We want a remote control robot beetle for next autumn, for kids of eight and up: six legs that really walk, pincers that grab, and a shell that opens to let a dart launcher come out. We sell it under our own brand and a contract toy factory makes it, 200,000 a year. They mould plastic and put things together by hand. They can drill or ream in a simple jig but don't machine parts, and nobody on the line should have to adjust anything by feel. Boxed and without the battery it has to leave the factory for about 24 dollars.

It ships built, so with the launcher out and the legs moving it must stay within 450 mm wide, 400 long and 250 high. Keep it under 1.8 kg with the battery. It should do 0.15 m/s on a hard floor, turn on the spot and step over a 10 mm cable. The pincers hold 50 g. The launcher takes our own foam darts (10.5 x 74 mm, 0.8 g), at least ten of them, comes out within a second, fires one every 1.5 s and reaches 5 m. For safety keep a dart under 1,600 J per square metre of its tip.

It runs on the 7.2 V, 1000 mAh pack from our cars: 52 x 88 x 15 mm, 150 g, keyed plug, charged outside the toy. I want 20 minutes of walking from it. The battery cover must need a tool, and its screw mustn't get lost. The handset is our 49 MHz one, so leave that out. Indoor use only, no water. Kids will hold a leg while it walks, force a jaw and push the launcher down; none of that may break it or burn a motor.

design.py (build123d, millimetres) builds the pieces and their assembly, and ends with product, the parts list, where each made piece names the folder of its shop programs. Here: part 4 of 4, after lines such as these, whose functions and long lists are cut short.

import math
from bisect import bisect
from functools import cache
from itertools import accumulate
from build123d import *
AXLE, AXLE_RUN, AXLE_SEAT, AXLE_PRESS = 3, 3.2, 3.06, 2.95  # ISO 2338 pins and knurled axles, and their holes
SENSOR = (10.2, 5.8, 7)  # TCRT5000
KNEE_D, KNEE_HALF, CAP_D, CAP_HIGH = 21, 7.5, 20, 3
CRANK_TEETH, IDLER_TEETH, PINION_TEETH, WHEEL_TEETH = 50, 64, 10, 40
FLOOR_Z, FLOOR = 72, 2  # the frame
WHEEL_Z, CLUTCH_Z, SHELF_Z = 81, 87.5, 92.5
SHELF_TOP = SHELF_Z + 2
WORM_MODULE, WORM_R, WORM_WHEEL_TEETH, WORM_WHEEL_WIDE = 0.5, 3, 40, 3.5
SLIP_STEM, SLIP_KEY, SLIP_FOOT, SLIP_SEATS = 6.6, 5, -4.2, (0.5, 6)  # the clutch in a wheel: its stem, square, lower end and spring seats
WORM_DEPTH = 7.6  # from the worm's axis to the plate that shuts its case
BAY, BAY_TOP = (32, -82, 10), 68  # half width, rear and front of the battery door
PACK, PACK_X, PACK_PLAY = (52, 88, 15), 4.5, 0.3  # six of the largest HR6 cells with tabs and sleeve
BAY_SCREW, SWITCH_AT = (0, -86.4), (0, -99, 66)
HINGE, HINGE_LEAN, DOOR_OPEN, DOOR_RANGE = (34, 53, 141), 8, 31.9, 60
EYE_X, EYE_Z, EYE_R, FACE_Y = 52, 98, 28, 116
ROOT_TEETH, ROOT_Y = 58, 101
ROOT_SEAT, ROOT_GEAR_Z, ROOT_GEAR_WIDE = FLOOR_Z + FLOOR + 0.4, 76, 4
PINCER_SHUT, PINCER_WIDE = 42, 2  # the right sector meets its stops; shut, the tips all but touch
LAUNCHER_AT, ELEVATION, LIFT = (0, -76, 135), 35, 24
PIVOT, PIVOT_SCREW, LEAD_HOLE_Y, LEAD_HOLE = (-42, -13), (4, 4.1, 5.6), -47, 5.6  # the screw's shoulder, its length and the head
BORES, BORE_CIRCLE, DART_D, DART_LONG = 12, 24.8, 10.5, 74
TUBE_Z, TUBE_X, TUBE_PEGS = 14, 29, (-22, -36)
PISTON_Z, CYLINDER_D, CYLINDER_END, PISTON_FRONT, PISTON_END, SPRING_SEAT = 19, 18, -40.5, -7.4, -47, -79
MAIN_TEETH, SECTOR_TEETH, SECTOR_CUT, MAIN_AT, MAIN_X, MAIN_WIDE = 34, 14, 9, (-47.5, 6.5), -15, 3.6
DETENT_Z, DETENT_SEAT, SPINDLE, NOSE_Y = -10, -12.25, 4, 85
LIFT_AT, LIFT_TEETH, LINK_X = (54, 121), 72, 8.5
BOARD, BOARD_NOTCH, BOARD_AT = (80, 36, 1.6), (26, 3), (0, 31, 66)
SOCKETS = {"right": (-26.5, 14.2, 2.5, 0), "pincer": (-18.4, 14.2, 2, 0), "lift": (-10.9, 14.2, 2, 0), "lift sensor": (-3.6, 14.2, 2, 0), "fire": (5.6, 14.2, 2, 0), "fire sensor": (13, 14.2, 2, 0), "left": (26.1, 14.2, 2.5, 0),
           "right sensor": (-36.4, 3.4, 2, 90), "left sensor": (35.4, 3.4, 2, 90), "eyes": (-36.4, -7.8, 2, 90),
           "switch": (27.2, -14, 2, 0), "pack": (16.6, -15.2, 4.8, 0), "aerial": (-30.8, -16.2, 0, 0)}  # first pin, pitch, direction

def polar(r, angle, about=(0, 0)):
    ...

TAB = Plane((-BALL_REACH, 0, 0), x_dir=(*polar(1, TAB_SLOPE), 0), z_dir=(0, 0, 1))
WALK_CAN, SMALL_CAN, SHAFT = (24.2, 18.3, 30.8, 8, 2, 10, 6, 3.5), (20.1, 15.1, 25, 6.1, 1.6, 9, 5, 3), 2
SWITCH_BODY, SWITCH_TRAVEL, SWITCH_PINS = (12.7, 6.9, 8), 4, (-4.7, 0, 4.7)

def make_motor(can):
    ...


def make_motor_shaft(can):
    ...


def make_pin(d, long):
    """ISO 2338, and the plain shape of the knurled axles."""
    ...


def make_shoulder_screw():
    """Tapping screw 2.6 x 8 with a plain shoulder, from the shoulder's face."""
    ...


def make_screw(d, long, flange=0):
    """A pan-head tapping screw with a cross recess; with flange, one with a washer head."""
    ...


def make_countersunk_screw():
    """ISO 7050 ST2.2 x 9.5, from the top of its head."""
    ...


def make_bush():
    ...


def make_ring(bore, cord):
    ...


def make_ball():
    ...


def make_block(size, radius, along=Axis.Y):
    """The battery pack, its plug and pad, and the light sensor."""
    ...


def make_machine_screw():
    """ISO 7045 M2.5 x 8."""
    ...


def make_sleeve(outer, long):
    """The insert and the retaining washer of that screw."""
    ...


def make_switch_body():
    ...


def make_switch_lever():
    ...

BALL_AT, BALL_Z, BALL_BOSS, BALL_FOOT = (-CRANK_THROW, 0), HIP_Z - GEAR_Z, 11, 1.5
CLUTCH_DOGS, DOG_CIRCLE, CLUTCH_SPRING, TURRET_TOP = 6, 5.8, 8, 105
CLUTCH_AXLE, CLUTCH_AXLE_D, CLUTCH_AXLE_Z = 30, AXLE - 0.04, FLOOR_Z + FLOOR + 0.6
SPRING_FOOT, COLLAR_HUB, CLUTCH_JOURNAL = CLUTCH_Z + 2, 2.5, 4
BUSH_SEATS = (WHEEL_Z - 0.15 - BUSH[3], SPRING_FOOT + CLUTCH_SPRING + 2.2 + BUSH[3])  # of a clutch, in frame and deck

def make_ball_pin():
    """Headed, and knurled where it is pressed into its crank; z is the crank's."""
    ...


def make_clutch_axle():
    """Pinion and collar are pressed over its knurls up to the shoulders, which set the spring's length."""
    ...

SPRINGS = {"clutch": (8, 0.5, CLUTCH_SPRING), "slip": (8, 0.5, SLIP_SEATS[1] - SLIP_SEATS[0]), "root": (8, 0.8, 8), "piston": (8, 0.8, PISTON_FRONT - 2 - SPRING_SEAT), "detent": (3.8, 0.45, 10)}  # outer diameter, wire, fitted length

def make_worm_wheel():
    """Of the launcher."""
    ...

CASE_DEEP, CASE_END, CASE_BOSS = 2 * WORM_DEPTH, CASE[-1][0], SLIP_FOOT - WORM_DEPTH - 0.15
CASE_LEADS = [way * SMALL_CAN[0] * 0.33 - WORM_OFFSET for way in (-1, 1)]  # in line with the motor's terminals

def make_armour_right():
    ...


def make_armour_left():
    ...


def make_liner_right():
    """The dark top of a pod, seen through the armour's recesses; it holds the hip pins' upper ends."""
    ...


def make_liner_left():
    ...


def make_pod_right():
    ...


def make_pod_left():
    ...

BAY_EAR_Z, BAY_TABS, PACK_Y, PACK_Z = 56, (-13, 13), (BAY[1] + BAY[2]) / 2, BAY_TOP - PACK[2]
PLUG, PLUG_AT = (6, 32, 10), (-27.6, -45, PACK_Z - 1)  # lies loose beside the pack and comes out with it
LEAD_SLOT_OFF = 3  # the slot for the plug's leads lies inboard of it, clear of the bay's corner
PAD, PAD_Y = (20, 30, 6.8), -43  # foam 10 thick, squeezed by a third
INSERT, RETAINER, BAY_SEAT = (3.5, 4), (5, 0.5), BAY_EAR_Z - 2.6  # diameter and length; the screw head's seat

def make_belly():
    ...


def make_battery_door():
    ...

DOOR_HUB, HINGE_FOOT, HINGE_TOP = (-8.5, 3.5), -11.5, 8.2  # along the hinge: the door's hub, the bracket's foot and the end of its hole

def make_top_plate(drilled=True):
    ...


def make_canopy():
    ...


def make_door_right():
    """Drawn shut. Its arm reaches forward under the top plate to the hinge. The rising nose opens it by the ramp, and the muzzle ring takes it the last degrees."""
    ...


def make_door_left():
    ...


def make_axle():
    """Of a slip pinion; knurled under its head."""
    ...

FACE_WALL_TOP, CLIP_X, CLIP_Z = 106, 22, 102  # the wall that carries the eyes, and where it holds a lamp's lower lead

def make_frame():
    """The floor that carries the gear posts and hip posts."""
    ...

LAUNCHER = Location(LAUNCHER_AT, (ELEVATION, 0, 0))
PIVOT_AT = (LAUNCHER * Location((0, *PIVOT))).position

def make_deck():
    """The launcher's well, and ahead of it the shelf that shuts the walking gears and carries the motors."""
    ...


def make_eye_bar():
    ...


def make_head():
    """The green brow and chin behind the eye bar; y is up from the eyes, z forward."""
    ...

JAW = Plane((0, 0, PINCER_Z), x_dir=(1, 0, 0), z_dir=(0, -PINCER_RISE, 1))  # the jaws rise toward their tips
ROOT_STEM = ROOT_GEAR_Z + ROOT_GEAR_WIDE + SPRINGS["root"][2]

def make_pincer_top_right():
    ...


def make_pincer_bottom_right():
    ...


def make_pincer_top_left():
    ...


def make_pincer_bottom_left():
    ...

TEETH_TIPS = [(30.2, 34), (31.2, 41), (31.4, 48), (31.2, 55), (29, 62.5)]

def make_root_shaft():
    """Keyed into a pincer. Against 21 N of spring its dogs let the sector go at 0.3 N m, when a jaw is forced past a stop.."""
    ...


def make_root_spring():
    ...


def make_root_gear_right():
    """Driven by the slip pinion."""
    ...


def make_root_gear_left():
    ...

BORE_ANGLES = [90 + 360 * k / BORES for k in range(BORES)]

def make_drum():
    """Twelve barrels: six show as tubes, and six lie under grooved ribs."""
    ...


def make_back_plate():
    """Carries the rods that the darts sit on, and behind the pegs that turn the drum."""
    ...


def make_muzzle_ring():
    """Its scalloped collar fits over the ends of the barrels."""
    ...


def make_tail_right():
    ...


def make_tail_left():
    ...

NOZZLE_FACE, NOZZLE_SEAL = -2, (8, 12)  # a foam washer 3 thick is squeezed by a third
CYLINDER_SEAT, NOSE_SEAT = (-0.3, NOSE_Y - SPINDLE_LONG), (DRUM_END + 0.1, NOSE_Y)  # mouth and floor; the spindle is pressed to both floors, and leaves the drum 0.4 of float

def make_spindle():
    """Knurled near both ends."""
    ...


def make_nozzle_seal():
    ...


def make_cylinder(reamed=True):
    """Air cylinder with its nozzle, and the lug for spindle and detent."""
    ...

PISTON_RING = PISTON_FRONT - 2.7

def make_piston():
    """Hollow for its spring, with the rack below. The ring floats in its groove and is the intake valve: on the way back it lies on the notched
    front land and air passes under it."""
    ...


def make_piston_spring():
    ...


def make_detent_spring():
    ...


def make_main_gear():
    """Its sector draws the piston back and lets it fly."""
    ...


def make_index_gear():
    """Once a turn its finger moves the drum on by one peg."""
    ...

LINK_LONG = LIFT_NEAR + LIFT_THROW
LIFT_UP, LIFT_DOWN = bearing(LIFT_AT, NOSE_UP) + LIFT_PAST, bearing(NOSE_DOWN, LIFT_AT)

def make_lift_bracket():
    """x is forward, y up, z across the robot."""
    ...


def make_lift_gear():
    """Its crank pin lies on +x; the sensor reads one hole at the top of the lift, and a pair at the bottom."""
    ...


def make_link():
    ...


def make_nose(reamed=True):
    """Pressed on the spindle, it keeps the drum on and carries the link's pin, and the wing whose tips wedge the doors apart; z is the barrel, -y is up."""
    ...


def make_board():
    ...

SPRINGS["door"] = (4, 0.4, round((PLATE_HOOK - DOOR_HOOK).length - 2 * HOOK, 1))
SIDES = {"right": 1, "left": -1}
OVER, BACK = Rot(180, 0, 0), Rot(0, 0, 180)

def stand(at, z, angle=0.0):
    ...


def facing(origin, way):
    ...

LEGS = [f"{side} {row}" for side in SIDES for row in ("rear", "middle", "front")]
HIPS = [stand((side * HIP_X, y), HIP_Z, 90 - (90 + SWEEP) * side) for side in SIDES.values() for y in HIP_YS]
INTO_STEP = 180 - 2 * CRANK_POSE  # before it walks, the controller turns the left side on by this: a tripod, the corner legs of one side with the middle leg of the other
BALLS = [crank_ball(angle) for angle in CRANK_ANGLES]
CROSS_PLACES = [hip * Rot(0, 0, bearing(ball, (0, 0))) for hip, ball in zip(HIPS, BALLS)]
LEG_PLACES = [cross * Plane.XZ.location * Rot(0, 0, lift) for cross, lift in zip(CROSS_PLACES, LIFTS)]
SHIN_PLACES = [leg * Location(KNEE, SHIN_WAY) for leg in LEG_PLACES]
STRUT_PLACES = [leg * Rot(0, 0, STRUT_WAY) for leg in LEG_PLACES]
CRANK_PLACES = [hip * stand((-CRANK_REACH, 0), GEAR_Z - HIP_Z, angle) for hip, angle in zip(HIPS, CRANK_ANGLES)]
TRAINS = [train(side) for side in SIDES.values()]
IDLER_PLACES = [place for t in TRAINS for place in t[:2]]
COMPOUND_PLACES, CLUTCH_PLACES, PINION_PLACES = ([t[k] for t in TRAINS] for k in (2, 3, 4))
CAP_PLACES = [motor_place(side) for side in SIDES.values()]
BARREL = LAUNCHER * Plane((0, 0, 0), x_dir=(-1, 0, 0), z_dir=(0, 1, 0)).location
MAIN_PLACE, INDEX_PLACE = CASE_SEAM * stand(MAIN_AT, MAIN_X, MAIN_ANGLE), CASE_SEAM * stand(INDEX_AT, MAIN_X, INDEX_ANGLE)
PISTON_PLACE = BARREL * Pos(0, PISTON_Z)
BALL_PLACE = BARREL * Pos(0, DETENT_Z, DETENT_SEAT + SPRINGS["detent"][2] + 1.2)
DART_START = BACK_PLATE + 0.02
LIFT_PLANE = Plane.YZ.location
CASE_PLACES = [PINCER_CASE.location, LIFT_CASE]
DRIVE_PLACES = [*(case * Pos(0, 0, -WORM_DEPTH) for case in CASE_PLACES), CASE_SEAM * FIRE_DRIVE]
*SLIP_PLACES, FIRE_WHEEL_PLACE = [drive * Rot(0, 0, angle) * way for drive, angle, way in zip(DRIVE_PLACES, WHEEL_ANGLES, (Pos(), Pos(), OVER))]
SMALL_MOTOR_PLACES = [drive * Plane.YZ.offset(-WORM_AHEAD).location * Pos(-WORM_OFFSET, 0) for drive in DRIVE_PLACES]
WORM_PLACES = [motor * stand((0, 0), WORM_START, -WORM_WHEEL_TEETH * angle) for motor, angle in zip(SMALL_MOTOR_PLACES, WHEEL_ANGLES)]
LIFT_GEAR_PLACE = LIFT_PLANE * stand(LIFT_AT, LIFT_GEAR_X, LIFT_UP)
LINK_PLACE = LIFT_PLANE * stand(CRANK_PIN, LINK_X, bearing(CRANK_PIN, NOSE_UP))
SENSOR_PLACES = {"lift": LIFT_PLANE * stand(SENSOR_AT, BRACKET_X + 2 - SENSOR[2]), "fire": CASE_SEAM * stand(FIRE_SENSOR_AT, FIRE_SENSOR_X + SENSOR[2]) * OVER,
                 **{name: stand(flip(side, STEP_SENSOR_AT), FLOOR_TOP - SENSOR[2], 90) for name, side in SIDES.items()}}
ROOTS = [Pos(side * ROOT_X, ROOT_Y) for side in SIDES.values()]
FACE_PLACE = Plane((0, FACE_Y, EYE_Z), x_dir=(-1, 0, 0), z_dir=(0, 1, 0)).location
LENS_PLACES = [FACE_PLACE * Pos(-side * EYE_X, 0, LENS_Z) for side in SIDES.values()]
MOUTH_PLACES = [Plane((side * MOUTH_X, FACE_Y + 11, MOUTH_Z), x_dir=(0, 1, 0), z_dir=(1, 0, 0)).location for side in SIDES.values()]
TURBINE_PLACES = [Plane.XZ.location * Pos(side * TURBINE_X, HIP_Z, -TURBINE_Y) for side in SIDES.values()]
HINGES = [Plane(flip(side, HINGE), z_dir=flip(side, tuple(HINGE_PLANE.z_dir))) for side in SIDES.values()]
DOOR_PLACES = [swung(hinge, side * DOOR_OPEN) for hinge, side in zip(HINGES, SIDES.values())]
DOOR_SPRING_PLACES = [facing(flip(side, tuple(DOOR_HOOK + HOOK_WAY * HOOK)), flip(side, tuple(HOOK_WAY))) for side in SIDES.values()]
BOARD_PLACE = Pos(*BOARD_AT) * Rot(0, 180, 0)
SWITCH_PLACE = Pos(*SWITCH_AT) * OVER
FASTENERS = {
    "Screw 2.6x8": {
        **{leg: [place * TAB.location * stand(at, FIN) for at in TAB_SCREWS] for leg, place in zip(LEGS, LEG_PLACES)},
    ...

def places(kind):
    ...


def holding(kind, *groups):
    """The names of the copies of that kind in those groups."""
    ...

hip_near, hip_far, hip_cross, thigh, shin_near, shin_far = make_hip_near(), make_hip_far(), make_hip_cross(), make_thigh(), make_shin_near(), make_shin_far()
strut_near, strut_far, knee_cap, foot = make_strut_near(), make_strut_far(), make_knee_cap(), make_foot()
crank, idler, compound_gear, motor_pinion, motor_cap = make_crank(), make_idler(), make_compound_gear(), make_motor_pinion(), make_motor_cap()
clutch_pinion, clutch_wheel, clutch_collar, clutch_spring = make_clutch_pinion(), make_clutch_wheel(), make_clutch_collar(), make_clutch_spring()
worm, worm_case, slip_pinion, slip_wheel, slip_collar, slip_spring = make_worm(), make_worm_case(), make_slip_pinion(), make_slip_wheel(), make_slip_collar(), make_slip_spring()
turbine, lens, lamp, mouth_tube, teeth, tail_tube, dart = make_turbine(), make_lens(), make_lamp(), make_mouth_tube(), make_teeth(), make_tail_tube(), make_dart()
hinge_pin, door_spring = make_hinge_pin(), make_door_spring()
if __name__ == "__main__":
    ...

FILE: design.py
    walk_motor, walk_shaft, small_motor, small_shaft = make_motor(WALK_CAN), make_motor_shaft(WALK_CAN), make_motor(SMALL_CAN), make_motor_shaft(SMALL_CAN)
    screw, long_screw, shin_screw, small_screw, short_screw = make_screw(2.6, 8), make_screw(2.6, 12), make_screw(2.2, 10), make_screw(2.2, 8), make_screw(2.2, 6)
    flanged_screw, countersunk_screw, shoulder_screw, sensor = make_screw(2.6, 6, 8), make_countersunk_screw(), make_shoulder_screw(), make_block(SENSOR, 0.3)
    pin = {long: make_pin(AXLE, long) for long in (22, 30, 40)}
    axle, clutch_axle, bush, ball_pin, root_shaft, root_spring = make_axle(), make_clutch_axle(), make_bush(), make_ball_pin(), make_root_shaft(), make_root_spring()

    assembly = Compound(children=[
        Location() * make_frame(),  # Frame-1
        Location() * make_deck(),  # Deck-1
        Location() * make_belly(),  # Belly-1
        Location() * make_battery_door(),  # Battery door-1
        Location() * make_pod_right(),  # Pod right-1
        Location() * make_pod_left(),  # Pod left-1
        Location() * make_liner_right(),  # Liner right-1
        Location() * make_liner_left(),  # Liner left-1
        Location() * make_armour_right(),  # Armour right-1
        Location() * make_armour_left(),  # Armour left-1
        Location() * make_top_plate(),  # Top plate-1
        Location() * make_canopy(),  # Canopy-1
        DOOR_PLACES[0] * make_door_right(),  # Door right-1
        DOOR_PLACES[1] * make_door_left(),  # Door left-1
        *[hinge.location * Pos(0, 0, HINGE_FOOT) * hinge_pin for hinge in HINGES],  # Hinge pin
        *[place * door_spring for place in DOOR_SPRING_PLACES],  # Door spring
        *[place * turbine for place in TURBINE_PLACES],  # Turbine
        FACE_PLACE * make_head(),  # Head-1
        FACE_PLACE * make_eye_bar(),  # Eye bar-1
        *[place * lens for place in LENS_PLACES],  # Lens
        *[place * Pos(0, 0, -11.8) * lamp for place in LENS_PLACES],  # Lamp
        *[place * mouth_tube for place in MOUTH_PLACES],  # Mouth tube
        *[place * hip_near for place in LEG_PLACES],  # Hip near
        *[place * hip_far for place in LEG_PLACES],  # Hip far
        *[place * hip_cross for place in CROSS_PLACES],  # Hip cross
        *[place * thigh for place in LEG_PLACES],  # Thigh
        *[place * shin_near for place in SHIN_PLACES],  # Shin near
        *[place * shin_far for place in SHIN_PLACES],  # Shin far
        *[place * strut_near for place in STRUT_PLACES],  # Strut near
        *[place * strut_far for place in STRUT_PLACES],  # Strut far
        *[place * way * Pos(0, 0, KNEE_HALF) * knee_cap for place in SHIN_PLACES for way in (Pos(), OVER)],  # Knee cap
        *[place * foot for place in SHIN_PLACES],  # Foot
        *[place * crank for place in CRANK_PLACES],  # Crank
        *[place * Pos(*BALL_AT) * ball_pin for place in CRANK_PLACES],  # Ball pin
        *[place * idler for place in IDLER_PLACES],  # Idler
        *[place * compound_gear for place in COMPOUND_PLACES],  # Compound gear
        *[place * Pos(0, 0, z) * turn * bush for z, turn in zip(BUSH_SEATS, (Pos(), OVER)) for place in CLUTCH_PLACES],  # Bush
        *[place * Pos(0, 0, CLUTCH_AXLE_Z) * clutch_axle for place in CLUTCH_PLACES],  # Clutch axle
        *[place * Pos(0, 0, WHEEL_Z) * clutch_pinion for place in CLUTCH_PLACES],  # Clutch pinion
        *[place * Pos(0, 0, CLUTCH_Z) * clutch_wheel for place in CLUTCH_PLACES],  # Clutch wheel
        *[place * Pos(0, 0, SPRING_FOOT) * clutch_spring for place in CLUTCH_PLACES],  # Clutch spring
        *[place * Pos(0, 0, SPRING_FOOT + CLUTCH_SPRING) * clutch_collar for place in CLUTCH_PLACES],  # Clutch collar
        *[place * motor_pinion for place in PINION_PLACES],  # Motor pinion
        *[place * OVER * walk_motor for place in CAP_PLACES],  # Walking motor
        *[place * OVER * walk_shaft for place in CAP_PLACES],  # Walking motor shaft
        *[place * motor_cap for place in CAP_PLACES],  # Motor cap
        *[place * worm_case for place in CASE_PLACES],  # Worm case
        *[place * slip_pinion for place in SLIP_PLACES],  # Slip pinion
        *[place * slip_wheel for place in SLIP_PLACES],  # Slip wheel
        *[place * slip_collar for place in SLIP_PLACES],  # Slip collar
        *[place * Pos(0, 0, SLIP_SEATS[0]) * slip_spring for place in SLIP_PLACES],  # Slip spring
        FIRE_WHEEL_PLACE * make_worm_wheel(),  # Worm wheel-1
        *[place * worm for place in WORM_PLACES],  # Worm
        *[place * small_motor for place in SMALL_MOTOR_PLACES],  # Small motor
        *[place * small_shaft for place in SMALL_MOTOR_PLACES],  # Small motor shaft
        *[root * root_shaft for root in ROOTS],  # Root shaft
        *[root * Pos(0, 0, ROOT_GEAR_Z + ROOT_GEAR_WIDE) * root_spring for root in ROOTS],  # Root spring
        ROOTS[0] * make_root_gear_right(),  # Root gear right-1
        ROOTS[1] * make_root_gear_left(),  # Root gear left-1
        ROOTS[0] * make_pincer_top_right(),  # Pincer top right-1
        ROOTS[0] * make_pincer_bottom_right(),  # Pincer bottom right-1
        ROOTS[1] * make_pincer_top_left(),  # Pincer top left-1
        ROOTS[1] * make_pincer_bottom_left(),  # Pincer bottom left-1
        *[root * JAW.location * way * teeth for root, way in zip(ROOTS, (Pos(), Rot(0, 180, 0)))],  # Teeth
        LAUNCHER * make_tail_right(),  # Tail right-1
        LAUNCHER * make_tail_left(),  # Tail left-1
        *[LAUNCHER * Pos(side * TUBE_X, 0, TUBE_Z) * Rot(0, side * 90, 0) * tail_tube for side in SIDES.values()],  # Tail tube
        BARREL * make_cylinder(),  # Cylinder-1
        PISTON_PLACE * make_piston(),  # Piston-1
        PISTON_PLACE * Pos(0, 0, PISTON_RING) * make_ring(13.5, 2.5),  # Piston ring-1
        PISTON_PLACE * Pos(0, 0, SPRING_SEAT) * make_piston_spring(),  # Piston spring-1
        BARREL * Pos(0, BORE_CIRCLE, NOZZLE_FACE) * make_nozzle_seal(),  # Nozzle seal-1
        MAIN_PLACE * make_main_gear(),  # Main gear-1
        INDEX_PLACE * make_index_gear(),  # Index gear-1
        BARREL * Pos(0, DETENT_Z, DETENT_SEAT) * make_detent_spring(),  # Detent spring-1
        BALL_PLACE * make_ball(),  # Detent ball-1
        BARREL * Pos(0, 0, CYLINDER_SEAT[1]) * make_spindle(),  # Spindle-1
        BARREL * make_back_plate(),  # Back plate-1
        BARREL * make_drum(),  # Drum-1
        BARREL * make_muzzle_ring(),  # Muzzle ring-1
        *[BARREL * stand(polar(BORE_CIRCLE, angle), DART_START) * dart for angle in BORE_ANGLES],  # Dart
        BARREL * BACK * make_nose(),  # Nose-1
        LIFT_PLANE * make_lift_bracket(),  # Lift bracket-1
        LIFT_GEAR_PLACE * make_lift_gear(),  # Lift gear-1
        LINK_PLACE * make_link(),  # Link-1
        *[place * sensor for place in SENSOR_PLACES.values()],  # Light sensor
        BOARD_PLACE * make_board(),  # Board-1
        Pos(PACK_X, PACK_Y, PACK_Z) * make_block(PACK, 7, Axis.X),  # Battery pack-1
        Pos(*PLUG_AT) * make_block(PLUG, 0.4),  # Pack plug-1
        Pos(PACK_X, PAD_Y, PACK_Z - PAD[2]) * make_block(PAD, 1, Axis.Z),  # Pack pad-1
        stand(BAY_SCREW, BAY_EAR_Z) * OVER * make_sleeve(*INSERT),  # Insert-1
        stand(BAY_SCREW, BAY_SEAT) * OVER * make_machine_screw(),  # Door screw-1
        stand(BAY_SCREW, BAY_EAR_Z - 0.1) * make_sleeve(*RETAINER),  # Retaining washer-1
        SWITCH_PLACE * make_switch_body(),  # Switch-1
        SWITCH_PLACE * make_switch_lever(),  # Switch lever-1
        *[place * screw for place in places("Screw 2.6x8")],  # Screw 2.6x8
        *[place * long_screw for place in places("Screw 2.6x12")],  # Screw 2.6x12
        *[place * shin_screw for place in places("Screw 2.2x10")],  # Screw 2.2x10
        *[place * small_screw for place in places("Screw 2.2x8")],  # Screw 2.2x8
        *[place * short_screw for place in places("Screw 2.2x6")],  # Screw 2.2x6
        *[place * flanged_screw for place in places("Flanged screw")],  # Flanged screw
        *[place * countersunk_screw for place in places("Countersunk screw")],  # Countersunk screw
        *[place * shoulder_screw for place in places("Shoulder screw")],  # Shoulder screw
        *[place * axle for place in places("Axle")],  # Axle
        *[place * pin[22] for place in places("Pin 3x22")],  # Pin 3x22
        *[place * pin[30] for place in places("Pin 3x30")],  # Pin 3x30
        *[place * pin[40] for place in places("Pin 3x40")],  # Pin 3x40
    ])

    # ================================================================ product
    def copies(piece, *numbers):
        return [f"{piece}-{k}" for k in numbers]

    def one(*pieces, k=1):
        return [f"{piece}-{k}" for piece in pieces]

    def point(place, *at):
        return list((place * Pos(*at or (0, 0, 0))).position)

    def way(place, *direction):
        return list((place * Pos(*direction or (0, 0, 1))).position - place.position)

    def made(material, finish, *names):
        return {name: {"folder": name.lower().replace(" ", "_"), "material": material, "finish": finish} for name in names}

    def bought(name, material, finish, grams, **more):
        return {"bought": name, "material": material, "finish": finish, "grams": grams, **more}

    def self_cutting(d, pitch, start, end):
        return [{"male": True, "d": d, "pitch": -pitch, "from": [0, 0, -start], "to": [0, 0, -end]}]

    def hinge(name, on, place, **more):
        return {"name": name, "type": "hinge", "on": on, "moves": name, "at": point(place), "axis": way(place), **more}

    def mesh(follows, drive, ratio, follower, driver):
        return {"follows": follows, "drive": drive, "ratio": ratio, "between": [follower, driver]}

    def put(names, coming=(0, 0, 1), travel=40, **more):
        return {"put": [names] if isinstance(names, str) else names, "from": list(coming), "travel": travel, **more}

    def group(name, first, *steps):
        return {"group": name, "steps": [{"put": [first] if isinstance(first, str) else first}, *steps]}

    def against(direction):
        return [-v for v in direction]

    UP, DOWN, AHEAD, BEHIND, RIGHT, LEFT = (0, 0, 1), (0, 0, -1), (0, 1, 0), (0, -1, 0), (1, 0, 0), (-1, 0, 0)
    MUZZLE, BREECH = way(BARREL), against(way(BARREL))
    TAN, DARK, BLUE, GREEN, WHITE = "#c4ae84 plastic", "#2e3034 plastic", "#2f64a0 plastic", "#4c6630 plastic", "#eeeae0 plastic"
    WALK_MOTOR, SMALL_MOTOR = (f"small brushed DC motor {size}, with knurled shaft and suppression capacitor" for size in ("280, 6 V, 9500 rpm", "130, 6 V, 12500 rpm"))
    SWITCH = "slide switch SPDT, 12.7 x 6.9, 4 mm travel, lever 4"
    WORM_DRIVES = ("pincer", "lift", "fire")
    WALK_RATIO = (WHEEL_TEETH / PINION_TEETH) ** 2 * CRANK_TEETH / PINION_TEETH

    pieces = {
        **made("ABS", TAN, "Frame", "Deck", "Armour right", "Armour left", "Turbine", "Drum", "Back plate", "Muzzle ring"),
        **made("ABS", DARK, "Liner right", "Liner left", "Door right", "Door left", "Canopy", "Lift bracket", "Worm case", "Motor cap", "Cylinder"),
        **made("ABS", BLUE, "Top plate", "Pod right", "Pod left"),
        **made("ABS", GREEN, "Belly", "Battery door", "Head", "Tail right", "Tail left"),
        **made("PA6-GF30", "#cbc6c0 plastic", "Thigh"),
        **made("ABS", "#cbc6c0 plastic", "Shin near", "Shin far"),
        **made("ABS", "#66666a plastic", "Strut near", "Strut far"),
        **made("ABS", "#18181a plastic", "Knee cap"),
        **made("ABS", "#dca414 plastic", "Pincer top right", "Pincer bottom right", "Pincer top left", "Pincer bottom left"),
        **made("ABS", "#b4b6ba paint", "Eye bar", "Tail tube"),
        **made("acetal (POM)", DARK, "Hip near", "Hip far", "Link", "Nose"),
        **made("acetal (POM)", WHITE, "Crank", "Compound gear", "Clutch wheel", "Clutch collar", "Slip collar", "Worm", "Root shaft", "Root gear right", "Main gear", "Lift gear"),
        **made("PA6", WHITE, "Hip cross", "Idler", "Clutch pinion", "Motor pinion", "Worm wheel", "Slip pinion", "Slip wheel", "Root gear left", "Index gear", "Piston"),
        **made("TPE", "#18181a plastic", "Foot", "Teeth"),
        **made("TPE", "#a4a6aa plastic", "Mouth tube"),
        **made("PC", "#30343c plastic", "Lens"),
        **made("spring steel", "steel", "Clutch spring", "Slip spring", "Root spring", "Piston spring", "Detent spring", "Door spring"),
        **made("cold-heading steel C10C", "zinc steel", "Hinge pin", "Axle", "Ball pin", "Clutch axle", "Spindle"),
        **made("FR4", "green", "Board"),
        "Walking motor": bought(WALK_MOTOR, "steel", "zinc steel", 41.5), "Walking motor shaft": bought(WALK_MOTOR, "steel", "steel", 0.3),
        "Small motor": bought(SMALL_MOTOR, "steel", "zinc steel", 16.6), "Small motor shaft": bought(SMALL_MOTOR, "steel", "steel", 0.27),
        "Switch": bought(SWITCH, "steel", "zinc steel", 1.54), "Switch lever": bought(SWITCH, "PA6", "black plastic", 0.3),
        "Battery pack": bought("NiMH battery pack 7.2 V 1000 mAh, 6 x AA, with lead and keyed plug", "steel", "#30343c plastic", 150),
        "Light sensor": bought("reflective light sensor TCRT5000, 5 V 20 mA", "PC", "black plastic", 0.5),
        "Dart": bought("foam dart 10.5 x 74 with soft tip", "foam", "#c8641e plastic", 0.8),
        "Lamp": {"bought": "LED 5"}, "Detent ball": {"bought": "BALL 4"},
        "Piston ring": bought("O-ring 13.5 x 2.5, silicone 40 Shore A, greased", "silicone", "black rubber", 0.28),
        "Nozzle seal": bought("self-adhesive closed-cell foam washer 8 x 12 x 3, greased", "foam", "black rubber", 0.03),
        "Bush": bought("flanged sintered bush 3 x 6 x 4, flange 9 x 1.5", "sintered bronze", "bronze", 0.91),
        "Pack plug": bought("keyed 2-pole plug and socket, mini Tamiya, 10 A", "PA6", WHITE, 2.5),
        "Pack pad": bought("self-adhesive foam pad 20 x 30 x 10", "foam", "black rubber", 0.6),
        "Insert": {"bought": "INSERT M2.5x4"}, "Door screw": {"bought": "ISO7045 M2.5x8"},
        "Retaining washer": bought("push-on nylon retaining washer for M2.5, 5 x 0.5", "PA6", WHITE, 0.01),
        **{kind: {"bought": kind.replace("Screw", "TAPPING").replace("Pin", "ISO2338")} for kind in FASTENERS if kind.startswith(("Screw", "Pin"))},
        "Flanged screw": bought("washer-head tapping screw 2.6 x 6, head 8", "steel", "zinc steel", 0.7, threads=self_cutting(2.6, 1.17, 0, 6)),
        "Shoulder screw": bought("shoulder tapping screw 2.6 x 8, shoulder 4 x 4.1, head 5.6", "steel", "zinc steel", 1, threads=self_cutting(2.6, 1.17, 0, 8)),
        "Countersunk screw": bought("countersunk tapping screw ISO 7050 ST2.2 x 9.5", "steel", "zinc steel", 0.3, threads=self_cutting(2.2, 0.8, 1.1, 9.5))}

    bodies, joins, joints, loops, couples, leg_groups, clutch_groups = {"frame": ["Frame-1"]}, [], [], [], [], [], []
    for k, (leg, place) in enumerate(zip(LEGS, LEG_PLACES), 1):
        screws, caps, across = [name for size in ("2.6x12", "2.6x8", "2.2x10", "2.2x6") for name in holding(f"Screw {size}", leg)], copies("Knee cap", 2 * k - 1, 2 * k), way(place)
        bodies |= {f"{leg} swing": one("Hip cross", k=k), f"{leg} crank": one("Crank", "Ball pin", k=k),
                   f"{leg} lift": [*one("Hip near", "Hip far", "Thigh", "Shin near", "Shin far", "Strut near", "Strut far", "Foot", k=k), *caps, *screws]}
        joins += [[caps[0], f"Shin near-{k}", "glue"], [caps[1], f"Shin far-{k}", "glue"], [f"Ball pin-{k}", f"Crank-{k}", "press"]]
        joints += [hinge(f"{leg} crank", "frame", CRANK_PLACES[k - 1]), hinge(f"{leg} swing", "frame", CROSS_PLACES[k - 1]), hinge(f"{leg} lift", f"{leg} swing", place)]
        # The ball runs in a round channel, which guides it both ways
        loops.append({"between": [f"{leg} lift", f"{leg} crank"], "type": "slot", "at": point(HIPS[k - 1], *BALLS[k - 1], 0), "axis": list(UP), "along": way(place, *TAB.x_dir)})
        leg_groups.append(group(f"{leg} crank", f"Crank-{k}", put(f"Ball pin-{k}")))
        leg_groups.append(group(leg, f"Hip far-{k}", *(put(name, across) for name in one("Hip cross", "Strut far", "Thigh", k=k)), put(f"Shin far-{k}", against(across)),
                                *(put(name, across) for name in one("Foot", "Strut near", "Hip near", "Shin near", k=k)), put(screws, across), put(caps[0], across), put(caps[1], against(across))))
    for k, (side, (rear, front, compound, clutch, pinion)) in enumerate(zip(SIDES, TRAINS), 1):
        shaft, cranks, idlers = f"Clutch axle-{k}", copies("Crank", 3 * k - 2, 3 * k - 1, 3 * k), copies("Idler", 2 * k - 1, 2 * k)
        bodies |= {f"{side} rear idler": idlers[:1], f"{side} front idler": idlers[1:], f"{side} compound": one("Compound gear", k=k),
                   f"{side} clutch": [*one("Clutch pinion", "Clutch wheel", "Clutch spring", "Clutch collar", k=k), shaft],  # one body, though the wheel slips under overload
                   f"{side} rotor": one("Walking motor shaft", "Motor pinion", k=k)}
        joins += [[f"Clutch pinion-{k}", shaft, "press"], [f"Clutch collar-{k}", shaft, "press"], [f"Motor pinion-{k}", f"Walking motor shaft-{k}", "press"]]
        joints += [hinge(f"{side} {name}", "frame", place) for name, place in (("rear idler", rear), ("front idler", front), ("compound", compound), ("clutch", clutch * Pos(0, 0, CLUTCH_Z)), ("rotor", pinion))]
        couples += [mesh(f"{side} rear idler", f"{side} middle crank", -CRANK_TEETH / IDLER_TEETH, idlers[0], cranks[1]), mesh(f"{side} rear crank", f"{side} rear idler", -IDLER_TEETH / CRANK_TEETH, cranks[0], idlers[0]),
                    mesh(f"{side} front idler", f"{side} middle crank", -CRANK_TEETH / IDLER_TEETH, idlers[1], cranks[1]), mesh(f"{side} front crank", f"{side} front idler", -IDLER_TEETH / CRANK_TEETH, cranks[2], idlers[1]),
                    mesh(f"{side} compound", f"{side} front idler", -IDLER_TEETH / PINION_TEETH, f"Compound gear-{k}", idlers[1]),
                    mesh(f"{side} clutch", f"{side} compound", -WHEEL_TEETH / PINION_TEETH, f"Clutch pinion-{k}", f"Compound gear-{k}"),
                    mesh(f"{side} rotor", f"{side} clutch", -WHEEL_TEETH / PINION_TEETH, f"Motor pinion-{k}", f"Clutch wheel-{k}")]
        clutch_groups += [group(f"{side} clutch", shaft, put(f"Clutch pinion-{k}", DOWN), *(put(name) for name in one("Clutch wheel", "Clutch spring", "Clutch collar", k=k))),
                          group(f"{side} motor", one("Walking motor", "Walking motor shaft", k=k), put(f"Motor pinion-{k}", DOWN))]
    motor_groups = []
    for k, (name, on) in enumerate(zip(WORM_DRIVES, ("frame", "frame", "launcher")), 1):
        wheel = ["Worm wheel-1"] if name == "fire" else one("Slip wheel", "Slip pinion", "Slip spring", "Slip collar", k=k)  # one body, though the wheel slips under overload
        bodies |= {f"{name} wheel": wheel, f"{name} rotor": one("Small motor shaft", "Worm", k=k)}
        joins.append([f"Worm-{k}", f"Small motor shaft-{k}", "press"])
        joints += [hinge(f"{name} wheel", on, DRIVE_PLACES[k - 1]), hinge(f"{name} rotor", on, SMALL_MOTOR_PLACES[k - 1])]
        couples.append(mesh(f"{name} rotor", f"{name} wheel", -WORM_WHEEL_TEETH, f"Worm-{k}", wheel[0]))
        motor_groups.append(group(f"{name} motor", one("Small motor", "Small motor shaft", k=k), put(f"Worm-{k}", way(SMALL_MOTOR_PLACES[k - 1]))))

    darts, pivots = copies("Dart", *range(1, BORES + 1)), holding("Shoulder screw", "pivot")

    bodies |= {
        "launcher": [*one("Tail right", "Tail left", "Cylinder", "Nozzle seal", "Piston spring", "Detent spring", "Spindle", "Nose"), *copies("Tail tube", 1, 2), "Small motor-3", "Light sensor-2", *pivots,
                     *holding("Screw 2.6x8", "tail"), *holding("Pin 3x40", "tail"), *holding("Flanged screw", "nose")],
        "detent": ["Detent ball-1"], "fire": ["Main gear-1"], "index": ["Index gear-1"], "piston": ["Piston-1", "Piston ring-1"], "drum": [*one("Drum", "Back plate", "Muzzle ring"), *darts],
        "lift crank": ["Lift gear-1", *holding("Flanged screw", "crank pin")], "link": ["Link-1"], "switch": ["Switch lever-1"],
        # A pincer and its sector are one body, though the dogs between them slip under overload
        **{f"{side} pincer": [*one(f"Root gear {side}", f"Pincer top {side}", f"Pincer bottom {side}"), *one("Teeth", "Root shaft", "Root spring", k=k), *holding("Flanged screw", f"{side} root"),
                              *holding("Screw 2.2x6", f"{side} pincer"), holding("Screw 2.6x8", "pincers")[k - 1]] for k, side in enumerate(SIDES, 1)},
        **{f"{side} door": [f"Door {side}-1"] for side in SIDES}}
    joins += [*([pin, seat, "press"] for pin, seat in zip(holding("Axle", "pincers", "lift"), copies("Worm case", 1, 2))), *(one("Slip collar", "Slip pinion", k=k) + ["press"] for k in (1, 2)),
              *([name, "Top plate-1", "press"] for name in copies("Hinge pin", 1, 2)), ["Spindle-1", "Cylinder-1", "press"], ["Nose-1", "Spindle-1", "press"],
              *([f"Bush-{k}", seat, "press"] for k, seat in enumerate(("Frame-1", "Frame-1", "Deck-1", "Deck-1"), 1)), *([name, "Head-1", "snap"] for name in copies("Mouth tube", 1, 2)),
              *([f"Lens-{k}", other, "glue"] for k in (1, 2) for other in ("Eye bar-1", f"Lamp-{k}")), *([f"Tail tube-{k}", f"Tail {side}-1", "glue"] for k, side in enumerate(SIDES, 1)),
              ["Back plate-1", "Drum-1", "glue"], ["Muzzle ring-1", "Drum-1", "glue"], ["Nozzle seal-1", "Cylinder-1", "glue"],
              ["Pack pad-1", "Battery door-1", "glue"], ["Insert-1", "Belly-1", "press"], ["Retaining washer-1", "Door screw-1", "press"], ["Pack plug-1", "Battery door-1", "rests"],
              *([f"Light sensor-{k}", seat, "glue"] for k, seat in enumerate(one("Lift bracket", "Tail right", "Frame", "Frame"), 1)),
              *([name, "Back plate-1", "press"] for name in darts)]  # a dart only sticks on its rod, and the air blows it off
    joints = [hinge("launcher", "frame", facing(PIVOT_AT, RIGHT), range=[-LIFT, 0.6]), *joints,
              hinge("lift crank", "frame", LIFT_GEAR_PLACE), hinge("link", "lift crank", LINK_PLACE),
              hinge("fire", "launcher", MAIN_PLACE), hinge("index", "launcher", INDEX_PLACE), hinge("drum", "launcher", BARREL),
              {"name": "piston", "type": "slide", "on": "launcher", "moves": "piston", "at": point(PISTON_PLACE, 0, 0, PISTON_RING), "axis": BREECH, "range": [0, 27.5]},
              {"name": "detent", "type": "slide", "on": "launcher", "moves": "detent", "at": point(BALL_PLACE), "axis": BREECH, "range": [0, 1.1]},
              hinge("right pincer", "frame", ROOTS[0] * Pos(0, 0, FLOOR_Z), range=[-PINCER_WIDE, PINCER_SHUT]), hinge("left pincer", "frame", ROOTS[1] * Pos(0, 0, FLOOR_Z), range=[-PINCER_SHUT, PINCER_WIDE]),
              *(hinge(f"{name} door", "frame", facing(plane.origin, plane.z_dir * side), range=[-DOOR_OPEN, DOOR_RANGE - DOOR_OPEN]) for (name, side), plane in zip(SIDES.items(), HINGES)),
              {"name": "switch", "type": "slide", "on": "frame", "moves": "switch", "at": list(SWITCH_AT), "axis": list(RIGHT), "range": [0, SWITCH_TRAVEL], "holds_by": ["Switch-1", "Switch lever-1"]}]
    loops.append({"between": ["link", "launcher"], "at": point(LINK_PLACE, LINK_LONG, 0, 0), "axis": list(RIGHT)})
    couples += [mesh("left pincer", "right pincer", -1, "Root gear left-1", "Root gear right-1"), mesh("pincer wheel", "right pincer", -ROOT_TEETH / PINION_TEETH, "Slip pinion-1", "Root gear right-1"),
                mesh("lift wheel", "lift crank", -LIFT_TEETH / PINION_TEETH, "Slip pinion-2", "Lift gear-1"),
                mesh("index", "fire", -1, "Index gear-1", "Main gear-1"), mesh("fire wheel", "fire", -MAIN_TEETH / PINION_TEETH, "Worm wheel-1", "Main gear-1")]

    def worm_unit(k, name):
        up = way(CASE_PLACES[k - 1])
        return [group(f"{name} clutch", f"Slip pinion-{k}", *(put(piece, against(up)) for piece in one("Slip spring", "Slip wheel", "Slip collar", k=k))),
                group(f"{name} drive", f"Worm case-{k}", put(holding("Axle", ("pincers", "lift")[k - 1]), against(up)), put(f"@{name} clutch", up), put(f"@{name} motor", up))]

    order = [
        {"put": ["Frame-1"]}, *leg_groups, *clutch_groups, *motor_groups, *worm_unit(1, "pincer"), *worm_unit(2, "lift"),
        put(copies("Light sensor", 3, 4), DOWN), put("@pincer drive", DOWN), put(holding("Countersunk screw", "pincers")), put(copies("Root shaft", 1, 2)), put("Root gear right-1"), put("Root gear left-1"),
        put(copies("Root spring", 1, 2)), put(holding("Flanged screw", "right root", "left root")),
        *(put(f"@{leg} crank") for leg in LEGS), put(copies("Idler", 1, 2, 3, 4)), put(holding("Flanged screw", "gears")),
        put(holding("Pin 3x22", "compounds")), put(copies("Bush", 1, 2)), put(copies("Compound gear", 1, 2)), put("@right clutch"), put("@left clutch"),
        group("eyes", "Eye bar-1", put(copies("Lens", 1, 2), BEHIND), put(copies("Lamp", 1, 2), BEHIND), put("Head-1", BEHIND), put(copies("Mouth tube", 1, 2), AHEAD)),
        group("lift", "Lift bracket-1", put("Light sensor-1", LEFT), put("@lift drive", LEFT), put(holding("Countersunk screw", "lift"), RIGHT), put("Lift gear-1", RIGHT), put(holding("Flanged screw", "lift gear"), RIGHT)),
        group("deck", "Deck-1", put(copies("Bush", 3, 4), DOWN), put(copies("Turbine", 1, 2), BEHIND), put(holding("Screw 2.6x8", "turbines"), AHEAD, 15), put("@eyes", AHEAD), put(holding("Screw 2.6x12", "eyes"), BEHIND, 15),
              put("@lift", UP, 60), put(holding("Screw 2.6x8", "bracket"))),
        put("@deck", UP, 80), put(holding("Screw 2.6x8", "deck")), put("@right motor"), put("@left motor"), put(copies("Motor cap", 1, 2)), put(holding("Screw 2.6x8", "caps")),
        group("piston", "Piston-1", put("Piston ring-1", MUZZLE, 10), put("Piston spring-1", BREECH, 45)),
        group("cylinder", "Cylinder-1", put("Spindle-1", MUZZLE), put("@piston", BREECH)),
        group("tail", "Tail right-1", put(holding("Pin 3x40", "tail"), LEFT), put("@cylinder", LEFT), put("Light sensor-2", LEFT), put("Index gear-1", LEFT), put("Worm wheel-1", LEFT), put("@fire motor", LEFT), put("Main gear-1", LEFT), put("Tail left-1", LEFT),
              put(holding("Screw 2.6x8", "tail"), LEFT), put("Tail tube-1", RIGHT), put("Tail tube-2", LEFT), put(one("Nozzle seal", "Detent spring"), MUZZLE), put("Detent ball-1", MUZZLE)),
        group("drum", "Drum-1", put("Back plate-1", BREECH), put("Muzzle ring-1", MUZZLE)),
        group("launcher", "@tail", put("@drum", MUZZLE, 100), put("Nose-1", MUZZLE)),
        put("@launcher", UP, 90), put(pivots[0], RIGHT, 30), put(pivots[1], LEFT, 30), put("Link-1", RIGHT, 8), put(holding("Flanged screw", "crank pin", "nose"), RIGHT, 10),
        *(put(f"@{leg}", way(place, *TAB.x_dir), 60) for leg, place in zip(LEGS, LEG_PLACES)), put(holding("Pin 3x30", "hips")),
        *(group(f"{side} armour", f"Liner {side}-1", put(f"Armour {side}-1", UP, 60), put(holding("Screw 2.6x8", f"{side} armour"), DOWN)) for side in SIDES),
        put("@right armour", UP, 70), put("@left armour", UP, 70), put(holding("Screw 2.6x8", "liners"), DOWN, 45),
        group("shell", "Top plate-1", put("Canopy-1"), put(holding("Screw 2.2x8", "canopy"), DOWN),
              *(step for k, (side, plane) in enumerate(zip(SIDES, HINGES), 1) for step in (put(f"Door {side}-1", BEHIND), put(f"Hinge pin-{k}", -plane.z_dir), put(f"Door spring-{k}", DOWN)))),
        put("@shell", UP, 70), put(holding("Screw 2.2x8", "plate")),
        put("Board-1", DOWN), put(holding("Screw 2.6x8", "board"), DOWN),
        group("belly", "Belly-1", put(one("Switch", "Switch lever")), put("Insert-1", DOWN)), put("@belly", DOWN), put(holding("Screw 2.6x8", "belly"), DOWN),
        put(one("Pod right", "Pod left"), DOWN), put(holding("Screw 2.6x8", "pods"), DOWN),
        *(group(f"{side} pincer", f"Pincer top {side}-1", put(f"Teeth-{k}", DOWN), put(f"Pincer bottom {side}-1", DOWN), put(holding("Screw 2.2x6", f"{side} pincer"), DOWN)) for k, side in enumerate(SIDES, 1)),
        put("@right pincer", DOWN), put("@left pincer", DOWN), put(holding("Screw 2.6x8", "pincers"), DOWN),
        group("battery door", "Battery door-1", put("Pack pad-1"), put("Retaining washer-1")),
        put(one("Battery pack", "Pack plug"), DOWN), put("@battery door", (0, -1, -0.3), 60, turn={"at": [0, BAY[2], 44.5], "axis": list(RIGHT), "angle": 12}),
        put("Door screw-1", DOWN), put(darts, MUZZLE, 80)]

    WIRE_Y, WIRE_Z, PITCH = (15.2, 27.6), (69.4, 70.9), 1.3  # the risers, the runs over the board and over the bay, and from wire to wire

    def lead(colour, *corners, d=1.1):
        """A wire from corner to corner, bent round each; a corner is a point of the frame, or (body, point)."""
        route = [(corner[0], Vector(corner[1])) if isinstance(corner[0], str) else ("frame", Vector(corner)) for corner in corners]
        ways = [(b - a).normalized() for (_, a), (_, b) in zip(route, route[1:])]
        stations = [(*route[0], ways[0])]
        for (body, at), before, after in zip(route[1:], ways, ways[1:]):
            reach = 3.2 * d * math.tan(math.radians(before.get_angle(after)) / 2)
            stations += [(body, at - before * reach, before), (body, at + after * reach, after)]
        stations.append((*route[-1], ways[-1]))
        return {"d": d, "finish": f"{colour} plastic", "through": [[body, list(at), list(heading)] for body, at, heading in stations]}

    def plug(name, pin, low=53):
        """Down from a pin of a socket to the run under the board."""
        x, y, pitch, angle = SOCKETS[name]
        pad = point(BOARD_PLACE, *polar(pin * pitch, angle, (x, y)), BOARD[2])
        return [pad, (*pad[:2], low)]

    def lane(x, low=53, y=WIRE_Y[0], z=WIRE_Z[0]):
        """Up through the board's notch."""
        return [(x, y, low), (x, y, z)]

    def to_shelf(name, pin, x, low=53):
        return [*plug(name, pin, low), *lane(x, low), (x, WIRE_Y[1], WIRE_Z[0]), (x, WIRE_Y[1], SHELF_TOP + 2.5)]

    def over_bay(name, pin, x, low=51.6):
        return [*plug(name, pin, low), *lane(x, low, WIRE_Y[0] - 1.6, WIRE_Z[1])]

    def to_tail(name, pin, x, across, ahead):
        """Over the battery bay, round a bow that gives the slack, and up through the frame into the launcher."""
        under, inside = (point(LAUNCHER, across, LEAD_HOLE_Y + ahead, z) for z in (-45.4, -19.6))
        return [*over_bay(name, pin, x), (x, -58, WIRE_Z[1]), (x + 12, -70, WIRE_Z[1]), (across, -82, WIRE_Z[1]), (*under[:2], WIRE_Z[1]), ("launcher", inside)]

    def terminal(motor, can, pin, short=0.6):
        return point(motor, (2 * pin - 1) * can[0] * 0.33, 0, short - can[2] - can[7])

    def out_of_case(k, pin, far):
        """From outside a worm case through a notch to a terminal."""
        return [point(CASE_PLACES[k], CASE_END - far, CASE_LEADS[pin], -WORM_DEPTH), terminal(SMALL_MOTOR_PLACES[k], SMALL_CAN, pin)]

    def sensor_leg(name, pin):
        return point(SENSOR_PLACES[name], 2.5 * pin - 2.5, 0, 0)

    # The motors are 6 V ones, and get 6 to 6.8 V under load. Logic: 3.3 V, 50 mA, from the regulator.
    # Right and left walking motors (0.8 A rated, 1.6 A when the clutch slips, 2.4 A at the start): two MOSFET bridges, each through a resettable fuse that trips at a lasting 1.5 A, on the 3 A plugs J3 and J4.
    # Pincer and lift motors (1.1 A at the start, 0.6 A when the clutch slips): the 2 A bridges of U3, on J5 and J6. Firing motor: U4, on J7. Eye lamps: J8. Aerial: J10.
    # Light sensors, to the controller: lift J11, firing cycle J12, right and left step J13 and J14.
    # The controller runs the pincers for 0.3 s a command, and cuts any other motor whose sensor has not changed for 1.5 s
    cables = []
    for pin, colour in enumerate(("red", "black")):
        step = PITCH * pin
        for (side, hand), cap, lens_place in zip(SIDES.items(), CAP_PLACES, LENS_PLACES):
            tab = terminal(cap * OVER, WALK_CAN, pin)
            cables.append(lead(colour, *to_shelf(side, pin, hand * (7.8 - step)), (hand * 30, WIRE_Y[1], 101 + step), (tab[0], WIRE_Y[1], 108), (tab[0], WIRE_Y[1], tab[2]), tab))
            leg, x = point(lens_place, 2 * pin - 1, 0, -15.4), hand * (CLIP_X + step)
            z = CLIP_Z + PITCH * (abs(leg[0]) > EYE_X)  # the lead to the outer leg lies uppermost
            through_clip = [(x, FACE_Y - 30, 114), (hand * CLIP_X, FACE_Y - 8, z), (hand * CLIP_X, FACE_Y + 3.6, z), (leg[0], FACE_Y + 1, z)]
            cables.append(lead(("yellow", "black")[pin], *to_shelf("eyes", pin + 1 - hand, hand * (5.2 - step), 54.5), (x, WIRE_Y[1] + PITCH, 106), (x, 40, 114), *through_clip, leg))
        bend, tab = out_of_case(0, pin, 4.5 + step)
        cables.append(lead(colour, *plug("pincer", pin, 50.8), (bend[0], 45, 53), (*bend[:2], 55), bend, tab))
        cables.append(lead(colour, *to_shelf("lift", pin, -PITCH - step, 51.6)[:-1], (-PITCH - step, WIRE_Y[1], SHELF_TOP + 2), *out_of_case(1, pin, 7)))
        rail, drive = CASE_LEADS[pin], DRIVE_PLACES[2]
        inside = [point(drive, 7, rail + 2 - 3 * pin, 9.3), point(drive, -8, rail, 9.3), point(drive, -38.3, rail, 9.3), terminal(SMALL_MOTOR_PLACES[2], SMALL_CAN, pin)]
        cables.append(lead(colour, *to_tail("fire", pin, step - 3, step - PITCH / 2, -0.8), *(("launcher", at) for at in inside)))
        x, (_, y, z) = PLUG_AT[0] - 1 + 2 * pin, PLUG_AT  # the pack's lead is long enough for pack and plug to be laid beside the robot
        cables.append(lead(colour, *plug("pack", pin, 54), (x + 15, 33, 54), (x + LEAD_SLOT_OFF, 33, 54), (x + LEAD_SLOT_OFF, 7, 54), (x, -8, BAY_TOP - 2), (x, y - 29, BAY_TOP - 2), (x, y - 29, z + 3), (x, y - PLUG[1] / 2, z + 3), d=1.6))
        cables.append(lead(colour, (x, y + PLUG[1] / 2, z + 3 + 2 * pin), (x, -14 - 4 * pin, z + 3 + 2 * pin), (PACK_X - PACK[0] / 2, -6 - 4 * pin, z + 3 + 2 * pin), d=1.6))
        x, y = -10.4 - step, SWITCH_AT[1] + 1.4 - 1.4 * pin
        cables.append(lead("red", *over_bay("switch", pin, x, 55), (x, y, WIRE_Z[1]), (SWITCH_PINS[1 - pin], SWITCH_AT[1], SWITCH_AT[2] + 2.8)))
    for pin, colour in enumerate(("yellow", "black", "white")):
        step, leg = PITCH * pin, sensor_leg("lift", pin)
        cables.append(lead(colour, *to_shelf("lift sensor", pin, 2 * PITCH - step), (-10.6 - step, WIRE_Y[1], 104), (-10.6 - step, 34, 122), (-10.6 - step, *leg[1:]), leg, d=0.8))
        inside = [point(LAUNCHER, 3 + step, -40, -8), point(LAUNCHER, 3 + step, -31, -1.4), sensor_leg("fire", pin)]
        cables.append(lead(colour, *to_tail("fire sensor", pin, step, step - PITCH, 0.8), *(("launcher", at) for at in inside), d=0.8))
        for side, hand in SIDES.items():
            leg = sensor_leg(side, pin)
            cables.append(lead(colour, *plug(f"{side} sensor", pin, 54.5), (hand * (38 + step), 18, 56), (*leg[:2], 58), leg, d=0.8))
    cables.append(lead("white", *plug("aerial", 0, 57), (36.6, 10, 57), (36.6, BAY[1] + 6, 61), (36.6, BAY[1] + 6, WIRE_Z[1]), (20, BAY[1] + 6, WIRE_Z[1]), (20, BAY[2] - 4, WIRE_Z[1])))  # the aerial; its end is free

    product = {
        "name": "Radio-controlled six-legged beetle robot with pincers and dart launcher",
        "yearly": 200000,
        "pieces": pieces, "bodies": bodies, "joins": joins, "joints": joints, "loops": loops, "couples": couples,
        "stops": [{"joint": "right pincer", "at": at, "between": ["Root gear right-1", "Frame-1"]} for at in (-PINCER_WIDE, PINCER_SHUT)],
        "followers": [{"joint": "piston", "between": ["Piston-1", "Main gear-1"], "toward": -1}, {"joint": "detent", "between": ["Detent ball-1", "Back plate-1"], "toward": -1},
                      {"joint": "drum", "between": ["Back plate-1", "Index gear-1"], "pushed": True},
                      *({"joint": f"{side} door", "between": [f"Door {side}-1", "Nose-1", "Muzzle ring-1"], "toward": -1} for side in SIDES)],
        "springs": [{"copy": "Piston spring-1", "from": ["launcher", point(PISTON_PLACE, 0, 0, SPRING_SEAT)], "to": ["piston", point(PISTON_PLACE, 0, 0, PISTON_FRONT - 2)]},
                    {"copy": "Detent spring-1", "from": ["launcher", point(BARREL, 0, DETENT_Z, DETENT_SEAT)], "to": ["detent", point(BALL_PLACE, 0, 0, -1.2)]},
                    *({"copy": f"Root spring-{k}", "from": [f"{side} pincer", point(root, 0, 0, ROOT_GEAR_Z + ROOT_GEAR_WIDE)], "to": [f"{side} pincer", point(root, 0, 0, ROOT_STEM)]} for k, (side, root) in enumerate(zip(SIDES, ROOTS), 1)),
                    *({"copy": f"Door spring-{k}", "from": [f"{side} door", point(place)], "to": ["frame", point(place, 0, 0, SPRINGS["door"][2])]} for k, (side, place) in enumerate(zip(SIDES, DOOR_SPRING_PLACES), 1))],
        # Rated: a third of the stall torque (13 and 3.6 N mm at 6 V), through the gearing; spur stages pass 90 %, worms 40 %.
        # The peaks of legs, pincers and lift are where their clutches slip. The lift has a motor of its own
        "drives": [*({"joint": f"{side} middle crank", "by": one("Walking motor", "Walking motor shaft", k=k), "rated": 0.23, "peak": 0.45, "speed": round(9500 * 6 / WALK_RATIO)} for k, side in enumerate(SIDES, 1)),
                   *({"joint": joint, "by": one("Small motor", "Small motor shaft", k=k), "rated": round(0.0012 * 0.36 * ratio, 3), "peak": round(0.9 * wheel_peak * count / PINION_TEETH, 3), "speed": round(12500 * 6 / ratio)}
                     for k, (joint, count, wheel_peak) in enumerate((("right pincer", ROOT_TEETH, 0.028), ("lift crank", LIFT_TEETH, 0.028), ("fire", MAIN_TEETH, 0.0036 * 0.4 * WORM_WHEEL_TEETH)), 1)
                     for ratio in [WORM_WHEEL_TEETH * count / PINION_TEETH])],
        "tools": [{"on": "Teeth-1", "at": point(ROOTS[0] * JAW.location, *TEETH_TIPS[2], 0), "payload_kg": 0.05}],
        "cables": cables,
        "order": order,
        "show": [{"move": {"left middle crank": INTO_STEP}, "seconds": 0.4},
                 {"move": {"right middle crank": -720, "left middle crank": INTO_STEP + 720}, "seconds": 2, "steady": True},
                 {"move": {"right pincer": PINCER_SHUT}, "seconds": 0.5},
                 {"move": {"fire": 720}, "seconds": 1.4, "steady": True}, {"light": True, "seconds": 0.4},
                 {"move": {"lift crank": round(LIFT_DOWN - LIFT_UP) % 360}, "seconds": 1}, {"move": {"lift crank": 360, "right pincer": 0}, "seconds": 1}],
        "spec": {"grams": 1650, "volts": 7.2}}
